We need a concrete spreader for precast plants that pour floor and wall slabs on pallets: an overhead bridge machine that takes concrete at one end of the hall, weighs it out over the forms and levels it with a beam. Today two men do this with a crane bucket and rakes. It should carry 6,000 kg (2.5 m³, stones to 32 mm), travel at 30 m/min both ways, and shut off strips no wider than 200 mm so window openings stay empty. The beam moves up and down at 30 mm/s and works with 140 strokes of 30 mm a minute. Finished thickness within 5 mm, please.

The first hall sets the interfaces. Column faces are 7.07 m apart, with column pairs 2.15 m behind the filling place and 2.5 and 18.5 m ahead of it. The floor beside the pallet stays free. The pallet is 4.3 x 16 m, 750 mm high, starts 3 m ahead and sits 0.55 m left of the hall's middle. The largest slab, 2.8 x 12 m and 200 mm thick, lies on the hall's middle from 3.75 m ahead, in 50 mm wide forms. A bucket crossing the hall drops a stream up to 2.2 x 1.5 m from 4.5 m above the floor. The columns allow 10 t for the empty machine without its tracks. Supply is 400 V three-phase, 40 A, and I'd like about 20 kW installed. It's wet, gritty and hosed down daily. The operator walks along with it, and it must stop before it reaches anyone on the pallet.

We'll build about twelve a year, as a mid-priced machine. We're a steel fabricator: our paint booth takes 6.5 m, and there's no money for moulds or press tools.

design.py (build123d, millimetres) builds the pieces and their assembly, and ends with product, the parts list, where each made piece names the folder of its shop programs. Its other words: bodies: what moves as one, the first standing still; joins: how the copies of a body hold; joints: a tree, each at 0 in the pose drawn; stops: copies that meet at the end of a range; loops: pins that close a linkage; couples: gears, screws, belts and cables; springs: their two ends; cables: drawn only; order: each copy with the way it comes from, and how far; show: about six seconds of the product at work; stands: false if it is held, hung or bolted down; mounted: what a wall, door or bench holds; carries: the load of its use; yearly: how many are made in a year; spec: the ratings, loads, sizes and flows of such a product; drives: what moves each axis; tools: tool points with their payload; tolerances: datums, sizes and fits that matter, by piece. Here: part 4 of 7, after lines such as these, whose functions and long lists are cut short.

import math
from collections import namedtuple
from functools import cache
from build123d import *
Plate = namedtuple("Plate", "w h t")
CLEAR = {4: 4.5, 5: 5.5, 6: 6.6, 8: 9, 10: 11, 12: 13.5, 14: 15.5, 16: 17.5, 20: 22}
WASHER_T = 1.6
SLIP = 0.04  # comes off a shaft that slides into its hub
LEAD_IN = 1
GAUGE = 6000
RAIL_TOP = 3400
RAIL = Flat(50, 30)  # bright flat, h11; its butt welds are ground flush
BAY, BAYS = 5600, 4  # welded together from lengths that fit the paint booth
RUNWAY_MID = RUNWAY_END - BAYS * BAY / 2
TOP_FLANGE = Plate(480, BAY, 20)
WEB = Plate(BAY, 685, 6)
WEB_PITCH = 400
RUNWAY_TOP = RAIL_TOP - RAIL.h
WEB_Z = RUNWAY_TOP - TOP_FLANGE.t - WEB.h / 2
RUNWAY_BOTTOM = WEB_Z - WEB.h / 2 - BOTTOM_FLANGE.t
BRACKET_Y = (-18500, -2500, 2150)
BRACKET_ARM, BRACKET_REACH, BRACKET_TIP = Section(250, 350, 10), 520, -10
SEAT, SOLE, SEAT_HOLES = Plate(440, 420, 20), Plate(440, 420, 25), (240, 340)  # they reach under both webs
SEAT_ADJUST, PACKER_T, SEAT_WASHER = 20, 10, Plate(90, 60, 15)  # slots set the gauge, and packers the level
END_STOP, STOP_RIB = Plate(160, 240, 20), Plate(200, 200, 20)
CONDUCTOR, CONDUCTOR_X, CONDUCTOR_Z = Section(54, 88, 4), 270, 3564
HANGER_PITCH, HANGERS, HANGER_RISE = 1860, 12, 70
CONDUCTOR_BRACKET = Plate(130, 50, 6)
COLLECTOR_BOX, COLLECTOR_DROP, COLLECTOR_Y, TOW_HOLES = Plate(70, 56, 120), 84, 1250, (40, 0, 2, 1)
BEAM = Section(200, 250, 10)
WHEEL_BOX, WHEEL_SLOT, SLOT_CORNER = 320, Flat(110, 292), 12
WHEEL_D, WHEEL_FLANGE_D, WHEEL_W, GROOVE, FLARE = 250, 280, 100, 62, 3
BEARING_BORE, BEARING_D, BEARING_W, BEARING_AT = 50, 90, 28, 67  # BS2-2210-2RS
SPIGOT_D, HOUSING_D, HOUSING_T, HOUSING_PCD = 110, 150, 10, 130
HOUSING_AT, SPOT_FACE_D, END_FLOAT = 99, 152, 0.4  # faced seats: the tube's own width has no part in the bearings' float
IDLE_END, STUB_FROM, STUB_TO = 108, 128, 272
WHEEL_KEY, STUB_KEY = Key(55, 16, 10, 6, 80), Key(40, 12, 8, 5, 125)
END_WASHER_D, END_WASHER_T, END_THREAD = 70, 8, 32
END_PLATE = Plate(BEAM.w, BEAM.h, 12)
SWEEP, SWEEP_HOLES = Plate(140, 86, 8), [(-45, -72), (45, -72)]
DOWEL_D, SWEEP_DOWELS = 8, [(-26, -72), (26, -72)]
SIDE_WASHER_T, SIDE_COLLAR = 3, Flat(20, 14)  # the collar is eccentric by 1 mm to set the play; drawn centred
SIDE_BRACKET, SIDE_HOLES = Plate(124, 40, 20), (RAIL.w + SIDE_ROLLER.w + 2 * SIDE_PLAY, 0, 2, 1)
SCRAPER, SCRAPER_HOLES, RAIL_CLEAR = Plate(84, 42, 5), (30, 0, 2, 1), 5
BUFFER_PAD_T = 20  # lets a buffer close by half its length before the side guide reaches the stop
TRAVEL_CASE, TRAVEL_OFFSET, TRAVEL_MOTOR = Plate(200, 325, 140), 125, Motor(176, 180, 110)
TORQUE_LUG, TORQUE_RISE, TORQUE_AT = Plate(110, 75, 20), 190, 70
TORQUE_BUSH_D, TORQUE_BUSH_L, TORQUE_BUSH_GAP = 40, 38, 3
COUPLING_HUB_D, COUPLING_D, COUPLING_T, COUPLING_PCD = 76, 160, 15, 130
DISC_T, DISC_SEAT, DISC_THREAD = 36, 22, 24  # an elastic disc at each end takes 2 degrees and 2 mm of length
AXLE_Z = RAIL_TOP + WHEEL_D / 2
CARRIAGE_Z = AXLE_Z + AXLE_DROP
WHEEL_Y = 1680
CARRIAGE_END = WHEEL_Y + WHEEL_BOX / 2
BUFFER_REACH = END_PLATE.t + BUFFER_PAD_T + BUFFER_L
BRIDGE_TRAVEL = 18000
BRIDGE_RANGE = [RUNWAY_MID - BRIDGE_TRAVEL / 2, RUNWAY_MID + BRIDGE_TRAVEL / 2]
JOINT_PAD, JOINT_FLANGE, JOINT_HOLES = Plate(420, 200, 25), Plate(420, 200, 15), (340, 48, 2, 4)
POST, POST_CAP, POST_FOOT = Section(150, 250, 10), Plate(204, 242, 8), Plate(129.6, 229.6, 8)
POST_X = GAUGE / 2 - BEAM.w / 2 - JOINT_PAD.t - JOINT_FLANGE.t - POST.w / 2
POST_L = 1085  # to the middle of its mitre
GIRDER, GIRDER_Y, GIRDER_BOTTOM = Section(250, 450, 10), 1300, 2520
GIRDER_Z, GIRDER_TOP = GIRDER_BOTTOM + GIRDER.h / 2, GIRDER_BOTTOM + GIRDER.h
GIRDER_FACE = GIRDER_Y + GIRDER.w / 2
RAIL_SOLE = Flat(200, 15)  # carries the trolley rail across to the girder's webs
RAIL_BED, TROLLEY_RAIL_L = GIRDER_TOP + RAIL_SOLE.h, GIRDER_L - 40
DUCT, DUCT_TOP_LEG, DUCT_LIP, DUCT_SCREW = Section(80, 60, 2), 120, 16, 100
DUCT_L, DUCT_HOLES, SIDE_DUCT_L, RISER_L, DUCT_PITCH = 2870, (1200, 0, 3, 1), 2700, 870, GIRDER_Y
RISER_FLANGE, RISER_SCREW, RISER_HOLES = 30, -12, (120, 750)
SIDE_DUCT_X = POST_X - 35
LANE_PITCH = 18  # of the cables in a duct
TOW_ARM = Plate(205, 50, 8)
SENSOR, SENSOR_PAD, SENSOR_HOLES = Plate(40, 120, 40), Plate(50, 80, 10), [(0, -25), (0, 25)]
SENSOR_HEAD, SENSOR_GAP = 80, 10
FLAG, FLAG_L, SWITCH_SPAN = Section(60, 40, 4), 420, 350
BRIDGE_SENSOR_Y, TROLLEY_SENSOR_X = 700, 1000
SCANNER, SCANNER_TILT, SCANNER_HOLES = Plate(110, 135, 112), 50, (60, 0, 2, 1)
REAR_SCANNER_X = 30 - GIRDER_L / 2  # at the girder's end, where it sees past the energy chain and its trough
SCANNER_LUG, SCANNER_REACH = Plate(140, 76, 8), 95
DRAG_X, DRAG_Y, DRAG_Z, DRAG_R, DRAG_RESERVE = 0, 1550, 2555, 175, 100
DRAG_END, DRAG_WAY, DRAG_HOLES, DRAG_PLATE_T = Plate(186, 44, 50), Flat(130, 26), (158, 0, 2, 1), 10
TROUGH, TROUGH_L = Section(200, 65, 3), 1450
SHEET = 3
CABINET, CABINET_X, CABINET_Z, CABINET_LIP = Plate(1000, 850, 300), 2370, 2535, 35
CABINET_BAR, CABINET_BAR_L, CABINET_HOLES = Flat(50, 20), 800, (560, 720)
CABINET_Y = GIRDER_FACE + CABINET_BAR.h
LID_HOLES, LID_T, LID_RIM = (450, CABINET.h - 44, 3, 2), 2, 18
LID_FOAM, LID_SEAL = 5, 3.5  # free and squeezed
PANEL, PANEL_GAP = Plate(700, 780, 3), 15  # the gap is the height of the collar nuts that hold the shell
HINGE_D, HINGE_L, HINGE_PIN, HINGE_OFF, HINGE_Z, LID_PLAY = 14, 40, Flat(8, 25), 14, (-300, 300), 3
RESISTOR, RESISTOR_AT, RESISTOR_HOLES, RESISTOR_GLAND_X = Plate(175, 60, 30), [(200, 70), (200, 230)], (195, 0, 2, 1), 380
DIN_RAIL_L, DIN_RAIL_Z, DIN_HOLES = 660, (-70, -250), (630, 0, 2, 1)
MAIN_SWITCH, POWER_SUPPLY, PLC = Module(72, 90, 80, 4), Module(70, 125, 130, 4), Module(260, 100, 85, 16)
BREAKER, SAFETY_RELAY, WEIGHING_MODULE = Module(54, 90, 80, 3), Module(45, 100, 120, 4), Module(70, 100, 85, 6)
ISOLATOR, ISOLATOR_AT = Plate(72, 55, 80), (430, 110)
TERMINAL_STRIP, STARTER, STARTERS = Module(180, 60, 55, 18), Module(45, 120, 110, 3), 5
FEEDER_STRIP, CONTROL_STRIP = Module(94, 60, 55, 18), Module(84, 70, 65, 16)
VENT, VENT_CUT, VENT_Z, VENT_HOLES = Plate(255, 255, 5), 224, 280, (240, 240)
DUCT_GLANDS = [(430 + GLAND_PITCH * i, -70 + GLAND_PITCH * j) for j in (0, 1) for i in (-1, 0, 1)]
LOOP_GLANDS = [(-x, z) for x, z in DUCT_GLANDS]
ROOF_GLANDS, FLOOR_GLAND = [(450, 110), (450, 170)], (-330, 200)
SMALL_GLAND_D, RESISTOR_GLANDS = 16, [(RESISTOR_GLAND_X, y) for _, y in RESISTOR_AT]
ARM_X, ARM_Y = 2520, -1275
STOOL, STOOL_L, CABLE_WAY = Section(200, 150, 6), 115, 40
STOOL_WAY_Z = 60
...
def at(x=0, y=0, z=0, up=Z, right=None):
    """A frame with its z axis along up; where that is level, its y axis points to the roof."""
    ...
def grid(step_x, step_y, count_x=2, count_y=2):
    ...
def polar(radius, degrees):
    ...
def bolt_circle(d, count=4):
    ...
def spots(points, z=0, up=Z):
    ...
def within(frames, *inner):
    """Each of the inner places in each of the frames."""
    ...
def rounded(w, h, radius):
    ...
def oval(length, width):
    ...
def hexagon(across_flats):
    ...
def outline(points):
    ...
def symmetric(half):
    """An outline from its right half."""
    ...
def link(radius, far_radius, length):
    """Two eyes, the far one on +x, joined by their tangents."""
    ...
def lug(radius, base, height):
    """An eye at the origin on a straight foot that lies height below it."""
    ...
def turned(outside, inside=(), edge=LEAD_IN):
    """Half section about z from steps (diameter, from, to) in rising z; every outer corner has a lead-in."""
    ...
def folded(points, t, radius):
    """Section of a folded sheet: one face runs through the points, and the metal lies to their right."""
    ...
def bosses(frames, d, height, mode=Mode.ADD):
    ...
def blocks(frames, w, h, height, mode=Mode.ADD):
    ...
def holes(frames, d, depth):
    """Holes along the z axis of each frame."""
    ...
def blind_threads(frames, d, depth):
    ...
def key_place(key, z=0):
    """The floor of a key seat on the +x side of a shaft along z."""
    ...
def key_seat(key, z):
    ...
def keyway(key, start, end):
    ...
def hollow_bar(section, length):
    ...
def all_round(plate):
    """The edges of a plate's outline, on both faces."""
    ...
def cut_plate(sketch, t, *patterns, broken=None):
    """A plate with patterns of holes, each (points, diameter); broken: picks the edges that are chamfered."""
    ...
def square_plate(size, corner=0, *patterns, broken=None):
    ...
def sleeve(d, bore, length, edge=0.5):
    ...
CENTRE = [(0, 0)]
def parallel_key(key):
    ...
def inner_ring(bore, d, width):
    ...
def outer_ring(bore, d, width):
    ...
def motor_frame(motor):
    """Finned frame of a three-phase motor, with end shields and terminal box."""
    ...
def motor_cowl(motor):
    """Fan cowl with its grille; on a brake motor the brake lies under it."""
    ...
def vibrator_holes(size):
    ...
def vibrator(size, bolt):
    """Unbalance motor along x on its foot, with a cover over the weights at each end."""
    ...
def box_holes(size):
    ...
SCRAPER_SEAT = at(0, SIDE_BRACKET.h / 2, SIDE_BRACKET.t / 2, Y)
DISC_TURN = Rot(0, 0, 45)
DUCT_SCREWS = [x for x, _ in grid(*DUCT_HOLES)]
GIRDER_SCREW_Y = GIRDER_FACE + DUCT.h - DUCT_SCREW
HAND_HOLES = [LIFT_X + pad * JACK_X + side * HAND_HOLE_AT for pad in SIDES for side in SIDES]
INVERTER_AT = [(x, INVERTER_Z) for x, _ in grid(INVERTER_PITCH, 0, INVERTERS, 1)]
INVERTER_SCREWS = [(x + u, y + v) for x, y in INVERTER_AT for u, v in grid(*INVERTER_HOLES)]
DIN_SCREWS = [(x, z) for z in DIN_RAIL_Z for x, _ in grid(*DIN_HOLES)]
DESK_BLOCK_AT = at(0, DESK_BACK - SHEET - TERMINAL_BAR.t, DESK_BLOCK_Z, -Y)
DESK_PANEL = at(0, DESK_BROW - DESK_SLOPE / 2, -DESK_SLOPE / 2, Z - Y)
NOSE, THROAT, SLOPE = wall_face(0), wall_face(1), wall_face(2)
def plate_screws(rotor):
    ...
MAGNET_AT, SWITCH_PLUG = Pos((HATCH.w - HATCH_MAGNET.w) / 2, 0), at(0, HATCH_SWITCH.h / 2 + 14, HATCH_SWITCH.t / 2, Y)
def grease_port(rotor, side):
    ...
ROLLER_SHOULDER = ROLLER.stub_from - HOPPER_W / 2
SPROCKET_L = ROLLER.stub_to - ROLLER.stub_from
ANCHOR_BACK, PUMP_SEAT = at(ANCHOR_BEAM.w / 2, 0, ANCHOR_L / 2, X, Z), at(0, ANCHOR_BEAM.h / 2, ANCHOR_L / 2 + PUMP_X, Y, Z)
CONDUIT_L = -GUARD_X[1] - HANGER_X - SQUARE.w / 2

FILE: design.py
def make_slide_block():
    """Sawn along z; the pins run along x."""
    length, height, thickness = SLIDE_BLOCK
    with BuildPart() as part:
        Box(thickness, height, length)
        holes([at(-thickness / 2, 0, z, X) for z, _ in grid(*SLIDE_BORES)], SLIDE_BUSH_D, thickness)
        chamfer(part.edges().filter_by(GeomType.CIRCLE).group_by(Axis.X)[-1], LEAD_IN)
        holes([at(0, -height / 2, z, Y) for _, z in grid(*SLIDE_HOLES)], CLEAR[10], height)
    return part.part


def make_slide_bush():
    return sleeve(SLIDE_BUSH_D + 0.04, SLIDE_PIN_D + 0.05, SLIDE_BLOCK.t)


def make_board_tube():
    return hollow_bar(BOARD, BOARD_L)


def make_board_cap():
    return square_plate(Plate(BOARD.w - 6, BOARD.h - 6, 5), 7, (CENTRE, 6))


def make_blade():
    """Both edges are turned up, so that it strikes off either way."""
    with BuildPart() as part:
        extrude(folded(BLADE_PROFILE, BLADE_T, 24), BOARD_L)
    return part.part


def make_board_spine():
    bolts = [(side * SLIDE_X - BOARD_X, y) for side in SIDES for _, y in grid(*SLIDE_HOLES)]
    return square_plate(Plate(BOARD_L, SPINE.w, SPINE.h), 0, (bolts, 10), broken=all_round)


def make_vibrator_shelf():
    return square_plate(SHELF, 10, ([(x, y + SHELF_VIBRATOR_Y - SHELF_Y) for x, y in vibrator_holes(BOARD_VIBRATOR)], 10))


def make_shelf_rib():
    """Props the shelf against the board's rear wall, so that the vibrator doesn't flex its welds."""
    w, h, t = SHELF_RIB
    return cut_plate(outline([(0, 0), (0, -h), (SHELF_RIB_TOE, -h), (w, -SHELF_RIB_TOE), (w, 0)]), t)


def make_board_vibrator():
    return vibrator(BOARD_VIBRATOR, 10)


def make_drive_lug():
    """Its long foot spreads the rod's reversing moment over the board's thin wall."""
    return cut_plate(lug(28, DRIVE_LUG.w, DRIVE_LUG.h) + Pos(0, -DRIVE_LUG.h) * symmetric(DRIVE_FOOT), DRIVE_LUG.t, (CENTRE, 16))


def make_drive_plate():
    x0, y0 = DRIVE_PLATE_AT
    with BuildPart() as part:
        Box(*DRIVE_PLATE, align=ON_BASE)
        slot = Pos(-SLIDE_X - x0, SPINE.w / 2 + DRIVE_LUG.t / 2 - y0) * rounded(DRIVE_LUG.w + 2 * THROW + 20, DRIVE_LUG.t + 10, 6)  # leaves room for a finger
        extrude(slot, DRIVE_PLATE.t, mode=Mode.SUBTRACT)
        holes(within([at(CRANK_X - x0, WORM_CASE_Y - y0)], *spots(grid(*WORM_CASE_HOLES))), 10, DRIVE_PLATE.t)
        blind_threads([at(x, side * DRIVE_PLATE.h / 2, DRIVE_PLATE.t / 2, -side * Y) for x in GUARD_SCREW_X for side in SIDES], 6, 14)
    return part.part


def make_stroke_gear_case():
    """Worm gear unit on its foot, with the output along y through the origin."""
    w, h, t = WORM_CASE
    with BuildPart() as part:
        extrude(at(0, t / 2, h / 2 - CRANK_RISE + 4, -Y) * rounded(w, h, 35), t)
        extrude(at(z=-CRANK_RISE) * rounded(WORM_CASE_HOLES[0] + 26, WORM_CASE_HOLES[1] + 26, 8), 12)
        bosses([at(0, 0, WORM_RISE, -X)], 90, w / 2 + 35)
        holes([at(0, -40.05, 0, Y)], 70.1, 80.1)
        holes([at(up=Y)], 35.1, t / 2)
        holes(spots(grid(*WORM_CASE_HOLES), -CRANK_RISE), CLEAR[10], 12)
    return part.part


CRANK_SHOULDER = ECCENTRIC_Y - WORM_CASE_Y


def make_stroke_gear_shaft():
    end = CRANK_SHOULDER + ECCENTRIC_L - 1
    with BuildPart() as part:
        revolve(turned([(70, -40, 40), (35, 40, CRANK_SHOULDER), (CRANK_KEY.shaft - SLIP, CRANK_SHOULDER, end)]), Axis.Z)
        key_seat(CRANK_KEY, CRANK_SHOULDER + ECCENTRIC_L / 2)
        holes([at(z=end, up=-Z)], 10, 20)
    return part.part


def make_stroke_motor():
    return motor_frame(STROKE_MOTOR)


def make_stroke_fan_cowl():
    return motor_cowl(STROKE_MOTOR)


def make_crank_key():
    return parallel_key(CRANK_KEY)


def make_eccentric():
    """Its bore lies on z, and its sheave is thrown to +x."""
    shoulder = ECCENTRIC_L - ROD_BEARING_W
    with BuildPart() as part:
        sheave = turned([(ROD_BEARING_BORE + 10, 0, shoulder), (SHEAVE_D, shoulder, ECCENTRIC_L)])
        revolve(Pos(THROW, 0) * sheave, Axis((THROW, 0, 0), Z))
        holes([at()], CRANK_KEY.shaft, ECCENTRIC_L)
        keyway(CRANK_KEY, 0, ECCENTRIC_L)
    return part.part


def make_rod_bearing_inner():
    return inner_ring(ROD_BEARING_BORE, ROD_BEARING_D, ROD_BEARING_W)


def make_rod_bearing_outer():
    return outer_ring(ROD_BEARING_BORE, ROD_BEARING_D, ROD_BEARING_W)


ROD_SCREWS = bolt_circle(ROD_BEARING_D + ROD_RIM, 3)  # their washers hold the bearing against its shoulder


def make_connecting_rod():
    with BuildPart() as part:
        extrude(link(ROD_BEARING_D / 2 + ROD_RIM, WRIST_BUSH_D / 2 + ROD_T, ROD_L), ROD_T)
        holes([at()], ROD_SHOULDER_D, ROD_T)
        holes([at(z=ROD_T, up=-Z)], ROD_SEAT_D, ROD_BEARING_W)
        holes([at(ROD_L)], WRIST_BUSH_D, ROD_T)
        chamfer([wire.edge() for wire in part.faces().sort_by(Axis.Z)[-1].inner_wires()], LEAD_IN)
        holes(spots(ROD_SCREWS), 6, ROD_T)
    return part.part


def make_wrist_bush():
    return sleeve(WRIST_BUSH_D + 0.04, WRIST_D + 0.03, ROD_T)


def make_wrist_screw():
    """Shoulder screw ISO 7379; its shoulder seats on z = 0."""
    with BuildPart() as part:
        revolve(turned([(16, -22, 0), (WRIST_D - SLIP, 0, WRIST_L), (30, WRIST_L, WRIST_L + 14)], edge=0.5), Axis.Z)
        extrude(at(z=WRIST_L + 14) * hexagon(10), -8, mode=Mode.SUBTRACT)
    return part.part


def guard_corners():
    """Left, right and top of the drive guard, from the middle of the drive plate's underside."""
    return GUARD_X[0] - DRIVE_PLATE_AT[0], GUARD_X[1] - DRIVE_PLATE_AT[0], GUARD_TOP - CARRIER_TOP


def make_guard_wall():
    """Stays on the carrier with the motor's cable when the hood is slid off."""
    height = guard_corners()[2] - DRIVE_PLATE.t - GUARD_T - 1
    return cut_plate(Pos(0, height / 2) * rounded(DRIVE_PLATE.h - 2, height, 2), CONDUIT.wall,
                     ([(DRIVE_PLATE_AT[1], CONDUIT_Z - CARRIER_TOP - DRIVE_PLATE.t)], CABLE_WAY))


def make_guard_hood():
    left, right, top = guard_corners()
    with BuildPart() as part:
        extrude(folded([(left, GUARD_NOTCH.h), (left, top), (right, top)], GUARD_T, GUARD_T), DRIVE_PLATE.h / 2, both=True)
        for _, y in grid(0, 18, 1, 9):  # air for the motor
            extrude(at(left, top / 2 + y, 0, X, Z) * oval(180, 8), GUARD_T, mode=Mode.SUBTRACT)
    return part.part


def make_guard_cheek():
    left, right, top = guard_corners()
    step = left + GUARD_NOTCH.w
    with BuildPart() as part:
        extrude(outline([(left, GUARD_NOTCH.h), (step, GUARD_NOTCH.h), (step, -15), (right, -15), (right, top), (left, top)]), GUARD_T)
        fillet(part.edges().filter_by(Axis.Z), 2 * GUARD_T)
        holes([at(x, DRIVE_PLATE.t / 2) for x in GUARD_SCREW_X], CLEAR[6], GUARD_T)
    return part.part


# ================================================================ What it works on
def make_casting_table():
    with BuildPart() as part:
        blocks([at(z=TABLE.t - TABLE_DECK)], TABLE.w, TABLE.h, TABLE_DECK)
        blocks(spots(grid(*TABLE_LEGS)), TABLE_DECK, TABLE_DECK, TABLE.t)
        blocks([at(*SLAB_AT, TABLE.t)], SLAB.w + 2 * EDGE_FORM, SLAB.h + 2 * EDGE_FORM, SLAB.t)
        blocks([at(*SLAB_AT, TABLE.t)], *SLAB, Mode.SUBTRACT)
    return part.part


def make_concrete_slab():
    return square_plate(SLAB)


# ================================================================ Where the copies stand
def facing(side):
    return at() if side > 0 else HALF_TURN


def along(frames, *distances):
    return within(frames, *[Pos(0, 0, z) for z in distances])


def pattern(frames, points, z=0, up=Z):
    return within(frames, *spots(points, z, up))


def row(modules, y):
    """Modules side by side on a top-hat rail."""
    widths = [module.w for module in modules]
    return [PANEL_FACE * Pos(sum(widths[:k]) + 2 * k + width / 2 - DIN_HOLES[0] / 2 + 20, y) for k, width in enumerate(widths)]


RUNWAYS = [Pos(side * GAUGE / 2, RUNWAY_MID) * facing(side) for side in SIDES]  # x points outward
RUNWAY_BAYS = pattern(RUNWAYS, grid(0, BAY, 1, BAYS))
RUNWAY_ENDS = within(within(RUNWAYS, HALF_TURN, at()), Pos(0, BRIDGE_TRAVEL / 2 + CARRIAGE_END + BUFFER_REACH))
SUPPORTS = [Pos(side * GAUGE / 2, y) * facing(side) for side in SIDES for y in BRACKET_Y]  # a diaphragm stands over each wall of a bracket
BRACKETS = along(SUPPORTS, RUNWAY_BOTTOM - SOLE.t - PACKER_T - SEAT.t)
SEATS = within(BRACKETS, at(WEB_PITCH / 2))
BRACKET_ARMS = within(BRACKETS, at(BRACKET_TIP, 0, -BRACKET_ARM.h / 2, X))
CONDUCTOR_AT = at(GAUGE / 2 + CONDUCTOR_X, RUNWAY_MID, CONDUCTOR_Z, -Y)
CONDUCTOR_BRACKETS = [CONDUCTOR_AT * Pos(0, HANGER_RISE, z) for z, _ in grid(HANGER_PITCH, 0, HANGERS, 1)]
COLLECTOR_AT = Pos(0, COLLECTOR_Y - RUNWAY_MID) * CONDUCTOR_AT
TOW_FACE = COLLECTOR_AT * Pos(0, -COLLECTOR_DROP, COLLECTOR_BOX.t / 2)

# Wheels 1 to 4 carry the bridge (left front, left rear, right front, right rear), 5 to 8 the trolley.
WHEELS = ([at(side * GAUGE / 2, end * WHEEL_Y, AXLE_Z, -side * X) for side in SIDES for end in SIDES]
          + [at(x, side * GIRDER_Y, TROLLEY_AXLE_Z, Y) for side in SIDES for x in TROLLEY_WHEEL_X])
WHEEL_SIDES = within(WHEELS, at(), FLIP)

BEAM_ENDS = ([at(side * GAUGE / 2, end * CARRIAGE_END, AXLE_Z, end * Y) for side in SIDES for end in SIDES]
             + [at(x, side * GIRDER_Y, TROLLEY_AXLE_Z, end * X) for side in SIDES for end, x in zip(SIDES, TROLLEY_ENDS)])
GUIDED_ENDS = range(2, 6)  # side rollers run on the right runway and on the front girder
SIDE_BRACKETS = [BEAM_ENDS[k] * at(0, RAIL_CLEAR - WHEEL_D / 2, END_PLATE.t + SWEEP.t + SIDE_BRACKET.h / 2, Y) for k in GUIDED_ENDS]
SIDE_ROLLERS = pattern(SIDE_BRACKETS, grid(*SIDE_HOLES), up=-Z)
SCRAPER_WASHERS = pattern(within(SIDE_BRACKETS, SCRAPER_SEAT), grid(*SCRAPER_HOLES), SCRAPER.t)
DRIVEN = [WHEELS[0], WHEELS[2], WHEELS[7]]
COUPLED = [WHEELS[5], WHEELS[7] * Rot(180, 0, 0)]
SHAFT_FLANGES = within(along(COUPLED, STUB_TO + DISC_T), DISC_TURN)
TORQUE_BUSHES = within(DRIVEN, at(0, TORQUE_RISE, TORQUE_AT - TORQUE_BUSH_L))
TRAVEL_MOTORS = [drive * Pos(0, TRAVEL_OFFSET, STUB_FROM + 2 + TRAVEL_CASE.t) * Rot(0, 0, turn) for drive, turn in zip(DRIVEN, (-90, 90, -90))]

GIRDERS = within([at(), HALF_TURN], at(0, -GIRDER_Y, GIRDER_Z, X))
POSTS = [Pos(side * POST_X, end * GIRDER_Y, GIRDER_BOTTOM) * facing(side) for end in SIDES for side in SIDES]
JOINTS = within(POSTS, at(POST.w / 2, 0, CARRIAGE_Z - GIRDER_BOTTOM, X))
FRONT_DUCTS = [at(side * DUCT_L / 2, -GIRDER_SCREW_Y, GIRDER_BOTTOM, X) for side in SIDES]
SIDE_DUCTS = [at(SIDE_DUCT_X, 0, GIRDER_BOTTOM, Y), at(DUCT_PITCH, GIRDER_SCREW_Y, GIRDER_BOTTOM, X)]
RISERS = [at(side * (POST_X + RISER_SCREW), -GIRDER_FACE, GIRDER_BOTTOM + RISER_L / 2, -side * Z, side * X) for side in SIDES]
LIFT = Pos(LIFT_X, LIFT_Y)
LIFT_SENSOR_Z, HANGER_SENSOR_Z = 3600, CHEEK_BOTTOM + SENSOR_PAD.h / 4
SCANNER_SEATS = [LIFT * at(SCANNER.t / 2, FRAME_BAR_Y + FRAME_BAR.w / 2 + SCANNER_REACH, FRAME_BAR_Z, -X, Y), at(REAR_SCANNER_X, GIRDER_FACE + SCANNER_REACH, GIRDER_Z, X, Y)]
OBSTACLE_SENSORS = [seat * facing(side) * Rot(0, 0, -SCANNER_TILT) for seat, side in zip(SCANNER_SEATS, SIDES)]
DRAG_ENDS = [at(DRAG_X + sum(TROLLEY_RANGE) / 2, DRAG_Y, DRAG_Z, -X), at(DRAG_X, DRAG_Y, DRAG_Z + 2 * DRAG_R, -X)]  # on the bridge, and on the trolley
SENSOR_RISE = FLAG.h + SENSOR_GAP + SENSOR_HEAD
BRIDGE_SWITCHES, TROLLEY_SWITCHES = ([middle + side * SWITCH_SPAN / 2 for side in SIDES] for middle in (BRIDGE_SENSOR_Y, TROLLEY_SENSOR_X))
SENSOR_PADS = [*[at(GAUGE / 2 + BEAM.w / 2, y, RUNWAY_TOP + SENSOR_RISE, X) for y in BRIDGE_SWITCHES],
               *[at(x, GIRDER_Y + BEAM.w / 2, RAIL_BED + SENSOR_RISE, Y) for x in TROLLEY_SWITCHES],
               LIFT * at(LIFT_FLAG_X + FLAG.h / 2 - SENSOR_RISE, -NUT_TUBE.h / 2, LIFT_SENSOR_Z, -Y, Z),
               LIFT * at(HANGER_X, -SQUARE.h / 2 - CHEEK_T, HANGER_SENSOR_Z, -Y)]  # sees the hanger's flag, and stops the lift if the mounts tear
SENSORS = along(SENSOR_PADS, SENSOR_PAD.t)
FLAGS = ([at(GAUGE / 2 + BEAM.w / 2 + FLAG.w / 2, y + travel, RUNWAY_TOP + FLAG.h / 2, -end * Y) for end, y, travel in zip(SIDES, BRIDGE_SWITCHES, BRIDGE_RANGE)]
         + [at(x + travel, GIRDER_FACE - 20, RAIL_BED + FLAG.h / 2, -end * X) for end, x, travel in zip(SIDES, TROLLEY_SWITCHES, TROLLEY_RANGE)])
LIFT_FLAGS = [LIFT * at(LIFT_FLAG_X, -SQUARE.h / 2 - FLAG.w / 2, LIFT_SENSOR_Z - travel - end * LIFT_OVERRUN, end * Z, Y) for end, travel in zip(SIDES, LIFT_RANGE[::-1])]
HANGER_FLAG = LIFT * at(HANGER_X - LIFT_FLAG_L / 2, -SQUARE.h / 2 - FLAG.w / 2, HANGER_SENSOR_Z - SENSOR_HEAD - HANGER_FLAG_GAP - FLAG.h / 2, X)

CABINET_AT = Pos(CABINET_X, CABINET_Y, CABINET_Z)
CABINET_BACK = CABINET_AT * at(up=Y)
CABINET_SIDES = [CABINET_AT * at(side * CABINET.w / 2, CABINET.t / 2, 0, side * X, Y) for side in SIDES]
VENTS = within(CABINET_SIDES, Pos(0, VENT_Z, SHEET))  # air comes in low on the left and leaves high on the right
PANEL_FACE = CABINET_BACK * Pos(0, 0, SHEET + PANEL_GAP + PANEL.t)
UPPER_MODULES = [MAIN_SWITCH, BREAKER, POWER_SUPPLY, PLC, SAFETY_RELAY, WEIGHING_MODULE]
LOWER_MODULES = [TERMINAL_STRIP, *[STARTER] * STARTERS, FEEDER_STRIP, CONTROL_STRIP]
UPPER_ROW, LOWER_ROW = row(UPPER_MODULES, DIN_RAIL_Z[0]), row(LOWER_MODULES, DIN_RAIL_Z[1])
GLANDS = within([CABINET_AT], *[at(x, 0, z, -Y) for x, z in DUCT_GLANDS + LOOP_GLANDS], at(*FLOOR_GLAND, -CABINET.h / 2, -Z), *spots(ROOF_GLANDS, CABINET.h / 2))
SMALL_GLANDS = within([CABINET_AT], *spots(RESISTOR_GLANDS, CABINET.h / 2))
CABINET_FLOOR, LID = CABINET_AT * Pos(0, 0, SHEET - CABINET.h / 2), CABINET_BACK * Pos(0, 0, CABINET.t + LID_SEAL)
HINGES = [CABINET_AT * Pos(-CABINET.w / 2 - SHEET - HINGE_OFF, CABINET.t + LID_SEAL - LID_RIM, z) for z in HINGE_Z]  # the lid stays screwed shut
RESISTORS = pattern([CABINET_AT], RESISTOR_AT, CABINET.h / 2)
ARM_AT = Pos(ARM_X, ARM_Y, ARM_TOP)
DESK = ARM_AT * Pos(ARM_SHIFT, 0, DESK_SOCKET - DESK_COLLAR_L - ARM_DROP)
CONTROLS = [DESK * DESK_PANEL]
SCREEN = pattern(CONTROLS, [(0, DISPLAY_Y)])
FLOOR_SCREWS = [DESK * at(x, y, DESK_SCREW_Z - DESK_H, side * Y) for side, y in zip(SIDES, (DESK_FRONT, DESK_BACK)) for x in DESK_SCREW_X]

CROSS_PLATES = [at(x, side * TROLLEY_INSIDE, TROLLEY_Z, -side * Y) for x in CROSS_BEAM_X for side in SIDES]
CELLS = [Pos(HOPPER_X + end * CELL_X, side * GIRDER_Y, TROLLEY_TOP + CELL_PAD.t) * facing(-side) for side in SIDES for end in SIDES]
CHECKS = [Pos(HOPPER_X, side * GIRDER_Y, TROLLEY_TOP + CHECK_RISE) * facing(end) for side in SIDES for end in SIDES]
CHECK_STOPS = [at(HOPPER_X + end * CHECK_X[0], side * GIRDER_Y, TROLLEY_TOP + CHECK_RISE, -side * Y) for side in SIDES for end in SIDES]
PACK_AT = Pos(PACK_X, PACK_Y, PACK_Z)

HOPPER = Pos(HOPPER_X, 0, ROLLER_Z)
WALLS = [HOPPER * facing(side) for side in SIDES]
SLOPES = within(WALLS, SLOPE)
FUNNEL_PLATES = within(WALLS, at(0, MOUTH_Y, FUNNEL_Z, Vector(0, FUNNEL_RISE, -FUNNEL_RUN), -X))
EDGE_ENDS = within(FUNNEL_PLATES, *[at(side * (FUNNEL.w / 2 - EDGE_CAP.t), FUNNEL_SLANT - EDGE_TUBE.w / 2, FUNNEL.t + EDGE_TUBE.h / 2, side * X) for side in SIDES])
HATCHES = pattern(SLOPES, [HATCH_AT])
HATCH_FACES = along(HATCHES, HATCH_FRAME_T + HATCH_SEAL + HATCH.t)
HATCH_MAGNETS, HATCH_SWITCHES = within(HATCH_FACES, MAGNET_AT), within(HATCHES, MAGNET_AT * Pos(HATCH_SWITCH.w + SWITCH_GAP, 0, HATCH_FRAME_T))
HOPPER_VIBRATORS = within(SLOPES, Pos(0, VIBRATOR_AT, VIBRATOR_BEAM.h + VIBRATOR_PAD.t))
LIPS = within(WALLS, NOSE * Pos(0, LIP_SCREW_AT))
GRATE_TABS = pattern([HOPPER], grid(2 * GRATE_TAB_X, 2 * LEDGE_Y), GRATE_Z - GRATE_BAR.h / 2)
COLLAR_AT = [Pos(HOPPER_X, 0, COLLAR_BOTTOM + COLLAR.h / 2) * facing(side) for side in SIDES]
LAMP_AT = HOPPER * at(LAMP_X, TIE_AT[0] - LAMP_BRACKET.t / 2, LAMP_Z, -Y)
BOXES = [at(TROLLEY_BOX_X, GIRDER_Y + BEAM.w / 2 + BOX_PAD.t, TROLLEY_Z, Y), HOPPER * at(WALL_X, *HOPPER_BOX_AT, X, Z)]

# The ends of the shafts, left then right: z points outward from the middle of the hopper.
ROLLER_ENDS, AGITATOR_ENDS = ([HOPPER * at(0, 0, rotor.z, side * X) for side in SIDES] for rotor in (ROLLER, AGITATOR))
ROTOR_ENDS = [(ROLLER, end) for end in ROLLER_ENDS] + [(AGITATOR, end) for end in AGITATOR_ENDS]
SEAL_X = WALL_X + ROTOR_PLATE_T
PLATE_WASHERS = [washer for rotor, end in ROTOR_ENDS for washer in pattern([end], plate_screws(rotor), SEAL_X)]
GREASE_UNIONS = [end * Pos(0, 0, SEAL_X) * grease_port(rotor, 1) for rotor, end in ROTOR_ENDS]
AGITATOR_DRIVE = AGITATOR_ENDS[1] * Pos(0, 0, AGITATOR.stub_from)
AGITATOR_MOTOR_AT = AGITATOR_DRIVE * at(0, AGITATOR_CASE.h - AGITATOR_CASE.w / 2, 2 + AGITATOR_CASE.t / 2, Y, -Z)
ROLLER_DRIVE = HOPPER * at(-HOPPER_W / 2, *ROLLER_DRIVE_AT, -X)
ROLLER_MOTOR_AT = ROLLER_DRIVE * at(z=-ROLLER_CASE_L, up=-Z, right=-Y)
SPROCKETS = [ROLLER_ENDS[0] * Pos(0, 0, ROLLER.stub_from), ROLLER_DRIVE * Pos(0, 0, ROLLER_SHOULDER)]
CHAIN_LINE = [HOPPER * at(0, ROLLER_DRIVE_AT[0] / 2, ROLLER_DRIVE_AT[1] / 2, -X, Vector(0, *ROLLER_DRIVE_AT))]

GATE_X = [x for x, _ in grid(GATE_PITCH, 0, GATES, 1)]
CYLINDER_X = GATE_X + [side * (STOP_ARM_X + LEVER_T / 2) for side in (1, -1)]  # the last two set the opening
GATE_FRAMES = [HOPPER * at(x, *GATE_AT, X) for x in GATE_X]
KNUCKLES, HUB_ENDS = along(GATE_FRAMES[1:], -(GATE_PITCH + KNUCKLE_T) / 2), within(GATE_FRAMES, at(), FLIP)
BARRELS = [HOPPER * at(x, CYLINDER_Y, CYLINDER_Z, -Z) for x in CYLINDER_X]
RODS = [HOPPER * at(x, CYLINDER_Y, GATE_AT[1] + (-LEVER_RISE if x in GATE_X else LEVER_RISE)) for x in CYLINDER_X]
CLEVIS_PINS = within(BARRELS + RODS, at(-FORK.w / 2, up=X))
GATE_UNITS = [HOPPER * at(side * WALL_X, *GATE_AT, side * X, Vector(0, *polar(1, GATE_UNIT_TILT))) for side in SIDES]
INSERTS = [(rotor.unit, end * Pos(0, 0, UNIT_X) * Rot(0, 0, -90)) for rotor, end in ROTOR_ENDS] + [(GATE_UNIT, HOPPER * at(side * WALL_X, *GATE_AT, side * X) * HALF_TURN) for side in SIDES]
STOP = HOPPER * at(0, *GATE_AT, X) * Rot(0, 0, GATE_SWING / 2)
STOP_HUBS = along([STOP * FLIP, STOP], STOP_HUB_X)
ANGLE_AT = STOP * Pos(*STOP_BAR_AT, STOP_ARM_X + LEVER_T)
ANCHOR = HOPPER * at(-ANCHOR_L / 2, *ANCHOR_AT, X)
MANIFOLD_AT, PUMP = ANCHOR * ANCHOR_BACK, ANCHOR * PUMP_SEAT
END_WASHERS = along(DRIVEN + COUPLED, STUB_TO) + along(SPROCKETS, SPROCKET_L) + along(AGITATOR_ENDS[1:], AGITATOR.stub_to)

LIFT_SIDES = [LIFT * facing(side) for side in SIDES]  # x points outward
JACK_LINES = [LIFT * Pos(side * JACK_X, 0) for side in SIDES]
UPRIGHT_LINES = [LIFT * Pos(side * UPRIGHT_X, 0) for side in SIDES]
LIFT_PADS = within(UPRIGHT_LINES, at(0, -GIRDER_FACE - LIFT_Y, GIRDER_Z, -Y))
UPRIGHTS = within(UPRIGHT_LINES, Pos(0, (NUT_TUBE.h + SQUARE.h) / 2))
GUIDES = within(LIFT_SIDES, *[at(GUIDE_X, 0, z, X) for z in GUIDE_Z])
LEGS = [LIFT * Pos(side * LEG_X, 0, LEG_BOTTOM) for side in SIDES]
LIFT_STOPS = within(LIFT_SIDES, *[at(LIFT_POST_X - SQUARE.w / 2 - CHANNEL.wall, 0, z, -X) for z in LIFT_STOP_Z])
JACKS = along(JACK_LINES, DECK_TOP)
JACK_NUTS = within(JACK_LINES, at(z=NUT_Z, up=-Z))
LIFT_OUTPUT = LIFT * Pos(LIFT_CASE_X, WORM_AT[0], DECK_TOP + WORM_AT[1])
LIFT_MOTOR_AT = LIFT_OUTPUT * at(-LIFT_CASE.t / 2, -LIFT_OFFSET, 10, -X) * Rot(0, 0, -90)
MOUNTS = within(LIFT_SIDES, *[at(LEG_X + SQUARE.w / 2, 0, z, X) for z in MOUNT_Z])
SCREED_BOX = LIFT * at(-LIFT_POST_X - SQUARE.w / 2 - SMALL_PAD.t, 0, SCREED_BOX_Z, -X)
CONDUIT_MOUTH = LIFT * Pos(-HANGER_X - (SQUARE.w + CONDUIT_L) / 2, 0, CONDUIT_Z + CONDUIT.h / 2)
END_POST = LIFT * Pos(END_POST_X, 0, END_POST_Z[0])
HEIGHT_SENSOR = END_POST * at(*FEELER_AT, -FEELER_PLATE_T, -Z)
SLIDES = [LIFT * Pos(side * SLIDE_X, 0, SLIDE_Z) for side in SIDES]
SLIDE_PINS = within(SLIDES, *[at(-SLIDE_PIN_L / 2, y, 0, X) for y, _ in grid(*SLIDE_BORES)])
BOARD_VIBRATORS = [LIFT * Pos(side * SHELF_X, SHELF_VIBRATOR_Y, SPINE_TOP + SHELF.t) * facing(-side) for side in SIDES]
WORM_CASE_AT = LIFT * Pos(CRANK_X, WORM_CASE_Y, CRANK_Z)
STROKE_MOTOR_AT = WORM_CASE_AT * at(-WORM_CASE.w / 2 - 35, 0, WORM_RISE, -X)
CRANK = WORM_CASE_AT * at(0, CRANK_SHOULDER, 0, Y, Z)
WRIST = LIFT * at(-SLIDE_X, 0, CRANK_Z + THROW, Y)
PIN_WASHERS = along(SLIDE_PINS, SLIDE_PIN_L) + along([CRANK], ECCENTRIC_L)
GUARD = LIFT * at(*DRIVE_PLATE_AT, CARRIER_TOP, -Y)
ROD_WASHERS = pattern([WRIST * Pos(-ROD_L, 0)], ROD_SCREWS, ROD_Y + ROD_T)
CABLE_RIBS = within(SLOPES, Pos(0, RIB_AT[1], RIB.h))

# Small fittings, by the copy that each is welded to or pressed into
FITTINGS = {
    "Clinch nut": {
        "Cabinet shell-1": pattern([CABINET_BACK], grid(*LID_HOLES), CABINET.t - SHEET, -Z) + pattern(RESISTORS, grid(*RESISTOR_HOLES), -SHEET, -Z),
        **{f"Cabinet side-{k}": pattern([vent], grid(*VENT_HOLES), -SHEET, -Z) for k, vent in enumerate(VENTS, 1)},
        "Mounting panel-1": pattern([PANEL_FACE], INVERTER_SCREWS + DIN_SCREWS, -PANEL.t, -Z),
        "Desk shell-1": pattern(SCREEN, grid(*DISPLAY_HOLES), -SHEET, -Z),
        "Desk floor-1": pattern(FLOOR_SCREWS, CENTRE, -2 * SHEET, -Z),
    },
    "Earth boss": {
        "Cabinet shell-1": [CABINET_FLOOR * at(290, 200, right=-Y)],
        "Cabinet lid-1": [LID * at(-60, -330, 0, -Z, -X)],
        "Rear girder-1": [at(1780, GIRDER_FACE, 2620, Y, -Z)],
        "Trolley beam-2": [at(150, GIRDER_Y + BEAM.w / 2, TROLLEY_Z, Y, -Z)],
        "Right end wall-1": [HOPPER * at(WALL_X, -500, 1120, X, -Y)],
        "Lift post-1": [LIFT * at(-LIFT_POST_X - SQUARE.w / 2, 10, 2455, -X, -Y)],
    },
    "Cable saddle": {
        "Trolley beam-2": [at(x, GIRDER_Y + BEAM.w / 2, TROLLEY_Z + 70, Y) for x in (900, 1400)],
        "Cross beam-1": [at(CROSS_BEAM_X[0], y, TROLLEY_Z + CROSS_BEAM.h / 2, right=Y) for y in (-800, 0, 800)],
        "Rear girder-1": [at(x, GIRDER_Y + 2 * LANE_PITCH, GIRDER_BOTTOM, -Z) for x in (-800, -1600, -2400)],
        "Cross beam-2": [at(CROSS_BEAM_X[1] - 8, y, TROLLEY_Z + CROSS_BEAM.h / 2, right=Y) for y in (-500, 700)],
        "Wall rib-2": pattern(CABLE_RIBS[:1], [(500, 0)]),
        "Wall rib-5": pattern(CABLE_RIBS[1:], [(-500, 0), (50, 0)]),
        "Upright-2": [UPRIGHTS[1] * at(-SQUARE.w / 2, 0, z, -X, Z) for z in (2650, 3100, 3500)],
        "Carrier-1": [LIFT * at(x, CARRIER.w / 2, CARRIER_Z, Y) for x in (-600, 250, 1100)],
        "Lift cheek-2": [LIFT * at(x, SQUARE.h / 2 + CHEEK_T, 2470, Y) for x in (-700, -100, 500)],
        "Long outrigger-1": [LIFT * at(-1550, 0, OUTRIGGER_Z + SQUARE.h / 2)],
    },
}

places = {
    **{name: [frame for frames in hosts.values() for frame in frames] for name, hosts in FITTINGS.items()},
    # Runways
    "Anchor plate": along(BRACKET_ARMS, BRACKET_REACH),
    "Bracket arm": BRACKET_ARMS,
    "Bracket cap": within(BRACKET_ARMS, FLIP),
    "Bracket seat": SEATS,
    "Seat packer": along(SEATS, SEAT.t),
    "Seat washer": pattern(SEATS, grid(*SEAT_HOLES), up=-Z),
    "Seat bolt": pattern(SEATS, grid(*SEAT_HOLES), -SEAT_WASHER.t, -Z),
    "Sole plate": along(SEATS, SEAT.t + PACKER_T),
    "Bottom flange": within(RUNWAY_BAYS, at(WEB_PITCH / 2, 0, RUNWAY_BOTTOM)),
    "Diaphragm": (within(RUNWAY_BAYS, *[at(WEB_PITCH / 2, side * BAY / 4, WEB_Z, side * Y) for side in SIDES])
                  + within(SUPPORTS, *[at(WEB_PITCH / 2, side * (BRACKET_ARM.w / 2 - BRACKET_ARM.wall), WEB_Z, side * Y) for side in SIDES])),
    "Runway web": within(RUNWAY_BAYS, at(WEB.t / 2, 0, WEB_Z, -X), at(WEB_PITCH - WEB.t / 2, 0, WEB_Z, X)),
    "Top flange": within(RUNWAY_BAYS, at(WEB_PITCH / 2, 0, RUNWAY_TOP - TOP_FLANGE.t)),
    "Runway rail": within(RUNWAY_BAYS, at(0, BAY / 2, RAIL_TOP - RAIL.h / 2, -Y)),
    "End stop": within(RUNWAY_ENDS, at(z=RUNWAY_TOP, up=Y)),
    "Stop rib": within(RUNWAY_ENDS, at(-STOP_RIB.t / 2, END_STOP.t, RAIL_TOP, X)),
    "Conductor bracket": CONDUCTOR_BRACKETS,
    "Hanger screw": within(CONDUCTOR_BRACKETS, at(0, CONDUCTOR_BRACKET.t, 0, Y)),
    "Conductor rail": [CONDUCTOR_AT],
    "Collector": [COLLECTOR_AT],
    "Tow arm": [TOW_FACE * Pos(BEAM.w / 2 + TOW_ARM.w / 2 - CONDUCTOR_X, 0)],
    "Tow screw": pattern([TOW_FACE], grid(*TOW_HOLES), TOW_ARM.t),
    "Limit flag": FLAGS,
    "Lift flag": LIFT_FLAGS + [HANGER_FLAG],
    "Sensor pad": SENSOR_PADS,
    "Limit switch": SENSORS,
    "Sensor screw": pattern(SENSORS, SENSOR_HOLES, 8) + pattern([ANGLE_AT], grid(*ANGLE_HOLES), 8),
    # Wheel sets and travel drives
    "Wheel box": within(WHEELS, Rot(0, 90, 0)),
    "Wheel": WHEELS,
    "Idle axle": [WHEELS[k] for k in (1, 3, 4, 6)],
    "Drive axle": DRIVEN[:2] + COUPLED[:1],
    "Through axle": DRIVEN[2:],
    "Wheel key": within(WHEELS, key_place(WHEEL_KEY)),
    "Stub key": within(DRIVEN + COUPLED, key_place(STUB_KEY, (STUB_FROM + STUB_TO) / 2)),
    "Wheel spacer": along(WHEELS, WHEEL_W / 2),
    "Wheel bearing inner": along(WHEEL_SIDES, BEARING_AT),
    "Wheel bearing outer": along(WHEEL_SIDES, BEARING_AT),
    "Bearing housing": along(WHEEL_SIDES, HOUSING_AT),
    "Housing screw": pattern(WHEEL_SIDES, bolt_circle(HOUSING_PCD), HOUSING_AT + HOUSING_T),
    "End plate": BEAM_ENDS,
    "Rail sweep": along(BEAM_ENDS, END_PLATE.t),
    "Sweep screw": pattern(BEAM_ENDS, SWEEP_HOLES, END_PLATE.t + SWEEP.t),
    "Side roller bracket": SIDE_BRACKETS,
    "Side roller stud": SIDE_ROLLERS,
    "Side roller": SIDE_ROLLERS,
    "Side roller washer": pattern(SIDE_BRACKETS, grid(*SIDE_HOLES), SIDE_BRACKET.t),
    "Side roller nut": pattern(SIDE_BRACKETS, grid(*SIDE_HOLES), SIDE_BRACKET.t + SIDE_WASHER_T),
    "Sweep dowel": pattern([BEAM_ENDS[k] for k in GUIDED_ENDS], SWEEP_DOWELS),
    "Rail scraper": within(SIDE_BRACKETS, SCRAPER_SEAT),
    "Wide washer": SCRAPER_WASHERS + ROD_WASHERS,
    "Scraper screw": along(SCRAPER_WASHERS, WASHER_T),
    "Buffer pad": along(BEAM_ENDS, END_PLATE.t),
    "Buffer": along(BEAM_ENDS, END_PLATE.t + BUFFER_PAD_T),
    "Travel gear case": along(DRIVEN, STUB_FROM),
    "Travel hollow shaft": along(DRIVEN, STUB_FROM),
    "Travel motor": TRAVEL_MOTORS,
    "Travel brake": along(TRAVEL_MOTORS, TRAVEL_MOTOR.length),
    "Travel encoder": along(TRAVEL_MOTORS, TRAVEL_MOTOR.length + TRAVEL_MOTOR.cowl),
    "Torque lug": along(TORQUE_BUSHES, (TORQUE_BUSH_L - TORQUE_LUG.t) / 2),
    "Torque bush": TORQUE_BUSHES,
    "Torque bolt": within(TORQUE_BUSHES, FLIP),
    "End washer": END_WASHERS,
    "End screw": along(END_WASHERS, END_WASHER_T),
    "Coupling hub": along(COUPLED, STUB_FROM),
    "Coupling disc": along(COUPLED, STUB_TO),
    "Disc screw": pattern(COUPLED, bolt_circle(COUPLING_PCD), STUB_TO + DISC_SEAT),
    "Shaft flange": SHAFT_FLANGES,
    "Cross shaft": along(SHAFT_FLANGES[:1], COUPLING_T),
    "Coupling bolt": pattern(SHAFT_FLANGES, bolt_circle(COUPLING_PCD), COUPLING_T),
    # Bridge
    "Carriage beam": [at(side * GAUGE / 2, WHEEL_BOX / 2 - WHEEL_Y, CARRIAGE_Z, Y) for side in SIDES],
    "Joint pad": along(JOINTS, JOINT_FLANGE.t),
    "Joint flange": JOINTS,
    "Joint bolt": pattern(JOINTS, grid(*JOINT_HOLES), up=-Z),
    "Front girder": GIRDERS[:1],
    "Rear girder": GIRDERS[1:],
    "Hand hole plug": [at(x, -GIRDER_FACE, GIRDER_Z, -Y) for x in HAND_HOLES],
    "Rail sole": within(GIRDERS, Pos(0, (GIRDER.h + RAIL_SOLE.h) / 2, -TROLLEY_RAIL_L / 2)),
    "Trolley rail": within(GIRDERS, Pos(0, RAIL_BED - GIRDER_Z + RAIL.h / 2, -TROLLEY_RAIL_L / 2)),
    "Hanger post": POSTS,

    "Post cap": within(POSTS, at(0, 0, POST_L, Z - X, Z + X)),
    "Post foot": POSTS,
    "Front duct": FRONT_DUCTS,
    "Side duct": SIDE_DUCTS,
    "Riser duct": RISERS,
    "Obstacle sensor lug": along(SCANNER_SEATS, -SCANNER_LUG.t),
    "Obstacle sensor": OBSTACLE_SENSORS,
    "Scanner screw": pattern(OBSTACLE_SENSORS, grid(*SCANNER_HOLES), -SCANNER_LUG.t, -Z),
    "Chain trough": DRAG_ENDS[:1],
    "Trough end": along(DRAG_ENDS[:1], -DRAG_PLATE_T, TROUGH_L),
    "Tow bracket": along(DRAG_ENDS[1:], -DRAG_PLATE_T),
    "Energy chain end": DRAG_ENDS,
    "Chain end screw": pattern(DRAG_ENDS, grid(*DRAG_HOLES), DRAG_PLATE_T),
    "Duct screw": (within(along(FRONT_DUCTS, *DUCT_SCREWS) + along(SIDE_DUCTS, -DUCT_PITCH, DUCT_PITCH), at(0, -DUCT.wall, 0, -Y))
                   + within(RISERS, *[at(0, DUCT.wall, z - RISER_L / 2, Y) for z in RISER_HOLES])),
    # Cabinet and desk
    "Cabinet bar": [CABINET_AT * Pos(side * CABINET_HOLES[0] / 2, -CABINET_BAR.h / 2) for side in SIDES],
    "Cabinet shell": [CABINET_AT],
    "Cabinet side": CABINET_SIDES,
    "Filter fan": VENTS[:1],
    "Outlet filter": VENTS[1:],
    "Vent screw": pattern(VENTS, grid(*VENT_HOLES), VENT.t),
    "Lid gasket": along([CABINET_BACK], CABINET.t),
    "Lid spacer": pattern([LID], grid(*LID_HOLES), -LID_SEAL),
    "Cabinet lid": [LID],
    "Lid screw": pattern([LID], grid(*LID_HOLES), LID_T),
    "Isolator": pattern([CABINET_FLOOR], [ISOLATOR_AT]),
    "Isolator handle": pattern([CABINET_FLOOR], [ISOLATOR_AT], -SHEET, -Z),
    "Hinge pin half": HINGES,
    "Hinge socket half": HINGES,
    "Braking resistor": RESISTORS,
    "Resistor screw": pattern(RESISTORS, grid(*RESISTOR_HOLES), 4),
    "Cabinet stud": pattern([PANEL_FACE], grid(*CABINET_HOLES), PANEL_GAP),
    "Cabinet nut": pattern([CABINET_BACK], grid(*CABINET_HOLES), SHEET) + pattern([PANEL_FACE], grid(*CABINET_HOLES)),
    "Mounting panel": along([PANEL_FACE], -PANEL.t),
    "Inverter": pattern([PANEL_FACE], INVERTER_AT),
    "DIN rail": [PANEL_FACE * Pos(0, z) for z in DIN_RAIL_Z],
    "Panel screw": pattern([PANEL_FACE], INVERTER_SCREWS, 4),
    "Rail screw": pattern([PANEL_FACE], DIN_SCREWS, 1),
    "Main switch": UPPER_ROW[:1],
    "Inverter breaker": UPPER_ROW[1:2],
    "Power supply": UPPER_ROW[2:3],
    "PLC": UPPER_ROW[3:4],
    "Safety relay": UPPER_ROW[4:5],
    "Weighing module": UPPER_ROW[5:],
    "Terminal strip": LOWER_ROW[:1],
    "Feeder strip": LOWER_ROW[-2:-1],
    "Control strip": LOWER_ROW[-1:],
    "Motor starter": LOWER_ROW[1:-2],
    "Cable gland": GLANDS,
    "Gland nut": pattern(GLANDS, CENTRE, -SHEET, -Z),
    "Small gland": SMALL_GLANDS,
    "Small gland nut": pattern(SMALL_GLANDS, CENTRE, -SHEET, -Z),
    "Arm stool": along([ARM_AT], 2 * STOOL_PLATE.t),
    "Grommet": [ARM_AT * at(STOOL.w / 2, 0, 2 * STOOL_PLATE.t + STOOL_WAY_Z, X), CONDUIT_MOUTH, LIFT * at(GUARD_X[1] - CONDUIT.wall, 0, CONDUIT_Z, -X)],
    "Stool plate": along([ARM_AT], STOOL_PLATE.t),
    "Arm flange": [ARM_AT],
    "Arm bolt": pattern([ARM_AT], grid(*ARM_HOLES), up=-Z),
    "Desk arm": [ARM_AT],
    "Desk collar": [DESK],
    "Desk shell": [DESK],
    "Desk side": [DESK * at(x, up=X) for x in (-DESK_W / 2 - SHEET, DESK_W / 2)],
    "Desk bolt": pattern([DESK], bolt_circle(DESK_PCD), -SHEET, -Z),
    "Desk floor": along([DESK], -DESK_H),
    "Floor screw": FLOOR_SCREWS,
    "Terminal bar": along([DESK * DESK_BLOCK_AT], -TERMINAL_BAR.t),
    "Desk terminals": [DESK * DESK_BLOCK_AT],
    "Terminal screw": pattern([DESK * DESK_BLOCK_AT], grid(*DESK_BLOCK_HOLES), 5),
    "Display": SCREEN,
    "Display screw": pattern(SCREEN, grid(*DISPLAY_HOLES), 5),
    "Push button": pattern(CONTROLS, BUTTONS),
    "Joystick": pattern(CONTROLS, JOYSTICKS),
    "Stop button": pattern(CONTROLS, [STOP_BUTTON]),
    "Button nut": pattern(CONTROLS, BUTTONS + JOYSTICKS + [STOP_BUTTON], -SHEET, -Z),
    # Trolley
    "Trolley beam": [at(TROLLEY_BEAM_X, side * GIRDER_Y, TROLLEY_Z, X, -side * Y) for side in SIDES],
    "Trolley nose": [at(TROLLEY_ENDS[0], side * GIRDER_Y, TROLLEY_Z, X, -side * Y) for side in SIDES],
    "Cross beam": along(CROSS_PLATES[::2], CROSS_PLATE.t),
    "Cross plate": CROSS_PLATES,
    "Cross beam screw": pattern(CROSS_PLATES, grid(*CROSS_HOLES), -BEAM.wall, -Z),
    "Lifting eye": [at(x, side * (EYE_Y - EYE.t / 2), TROLLEY_TOP + EYE.h / 2, side * Y) for side in SIDES for x in CROSS_BEAM_X],
    "Cell pad": along(CELLS, -CELL_PAD.t),
    "Load cell": CELLS,
    "Cell bolt": pattern(CELLS, grid(*CELL_BASE_HOLES), 12),
    "Cell shoe": along(CELLS, CELL_H),
    "Shoe bolt": pattern(CELLS, grid(*CELL_TOP_HOLES), CELL_H + CELL_SHOE.t),
    "Check post": within(CHECKS, at(CHECK_X[1], 0, -CHECK_RISE)),
    "Check block": within(CHECKS, at(CHECK_X[0], 0, CHECK_RISE, -Z)),
    "Check rod": within(CHECKS, at(CHECK_X[1] + CHECK_BLOCK.w / 2, up=X)),
    "Check nut": along(within(CHECKS, at(CHECK_X[0] - CHECK_BLOCK.w / 2, up=-X)), CHECK_PLAY, CHECK_PLAY + CHECK_NUT_H),
    "Check lug": along(CHECK_STOPS, CHECK_LUG_AT),
    "Check screw": along(CHECK_STOPS, CHECK_BLOCK.h / 2 + CHECK_PLAY + SCREWS["Check screw"][2]),
    "Check screw nut": along(CHECK_STOPS, CHECK_LUG_AT + CHECK_LUG.h),
    "Pack arm": [at(PACK_X + side * PACK_HOLES[0] / 2, TROLLEY_INSIDE, PACK_Z - PACK_ARM.h / 2, -Y) for side in SIDES],
    "Power pack": [PACK_AT],
    "Pack bolt": pattern([PACK_AT], grid(*PACK_HOLES), 8),
    "Box pad": along(BOXES[:1], -BOX_PAD.t),
    "Junction box": BOXES,
    "Box screw": pattern(BOXES, box_holes(LARGE_BOX), 4) + pattern([SCREED_BOX], box_holes(SMALL_BOX), 4),
    # Hopper
    "Hopper wall": WALLS,
    "Left end wall": [HOPPER * at(-WALL_X, up=X)],
    "Right end wall": [HOPPER * at(HOPPER_W / 2, up=X)],
    "Wall rib": within(SLOPES, *[at(-HOPPER_W / 2, y, RIB.h / 2, X) for y in RIB_AT]) + within(WALLS, THROAT * at(-HOPPER_W / 2, THROAT_RIB_AT, RIB.h / 2, X)),
    "Collar bearer": within(COLLAR_AT, at(WALL_X + COLLAR.w / 2, GIRDER_Y - COLLAR.w / 2, 0, -Y)),
    "Collar bar": within(COLLAR_AT, at(-WALL_X - COLLAR.w, GIRDER_Y, 0, X)),
    "Collar cap": within(COLLAR_AT, *[at(side * (WALL_X + COLLAR.w), GIRDER_Y, 0, side * X) for side in SIDES]),
    "Funnel plate": FUNNEL_PLATES,
    "Funnel edge tube": within(EDGE_ENDS[::2], FLIP),
    "Edge tube cap": EDGE_ENDS,
    "Funnel wing": within(WALLS, at(HOPPER_W / 2, 0, FUNNEL_Z, Vector(WING_RISE, 0, -WING_RUN), Y)),
    "Funnel rim": within(WALLS, at(FUNNEL.w / 2, 0, FUNNEL_Z + WING_RISE, X)),
    "Grate bar": [HOPPER * at(x - GRATE_BAR.t / 2, 0, GRATE_Z, X) for x, _ in grid((GRATE_W - GRATE_BAR.t) / (GRATE_BARS - 1), 0, GRATE_BARS, 1)],
    "Grate rod": [HOPPER * at(3 - GRATE_W / 2, y, GRATE_Z, X) for y, _ in grid(*GRATE_RODS)],
    "Grate ledge": within(WALLS, at(-HOPPER_W / 2, LEDGE_Y, GRATE_Z - (GRATE_BAR.h + GRATE_LEDGE.h) / 2, X)),
    "Grate tab": GRATE_TABS,
    "Grate screw": along(GRATE_TABS, GRATE_TAB.t),
    "Hatch frame": HATCHES,
    "Hatch gasket": along(HATCHES, HATCH_FRAME_T),
    "Hatch washer": pattern(HATCHES, grid(*HATCH_HOLES), HATCH_FRAME_T),
    "Cleaning hatch": along(HATCH_FACES, -HATCH.t),
    "Hatch handle": pattern(HATCH_FACES, grid(*HANDLES)),
    "Hatch hook": within(pattern(HATCHES, grid(*HOOKS)), at(-HOOK.t / 2, HOOK_AT, 0, X)),
    "Hatch switch pad": along(HATCH_SWITCHES, -HATCH_FRAME_T),
    "Hatch switch": HATCH_SWITCHES,
    "Hatch magnet": HATCH_MAGNETS,
    "Switch screw": pattern(HATCH_SWITCHES + HATCH_MAGNETS, grid(*SWITCH_HOLES), SWITCH_SEAT),
    "Hatch screw": pattern(HATCH_FACES, grid(*HATCH_HOLES)),
    "Liner": WALLS,
    "Vibrator beam": within(SLOPES, at(0, RIB_AT[1] + RIB.w / 2, VIBRATOR_BEAM.h / 2, Y)),
    "Vibrator pad": along(HOPPER_VIBRATORS, -VIBRATOR_PAD.t),
    "Hopper vibrator": HOPPER_VIBRATORS,
    "Vibrator bolt": pattern(HOPPER_VIBRATORS, vibrator_holes(HOPPER_VIBRATOR), 12),
    "Sealing lip": LIPS[:1],
    "Lip bar": along(LIPS[:1], LIP.t),
    "Gate seal": LIPS[1:],
    "Gate seal bar": along(LIPS[1:], LIP.t),
    "Lip screw": pattern(LIPS, grid(*LIP_HOLES), LIP.t + LIP_BAR.h),
    "Tie bar": [HOPPER * at(-HOPPER_W / 2, *TIE_AT, X)],
    "Lamp bracket": [LAMP_AT * Pos(x, 0, -LAMP_BRACKET.t) for x, _ in LAMP_HOLES],
    "Luminaire": [LAMP_AT],
    "Lamp screw": pattern([LAMP_AT], LAMP_HOLES, 4),
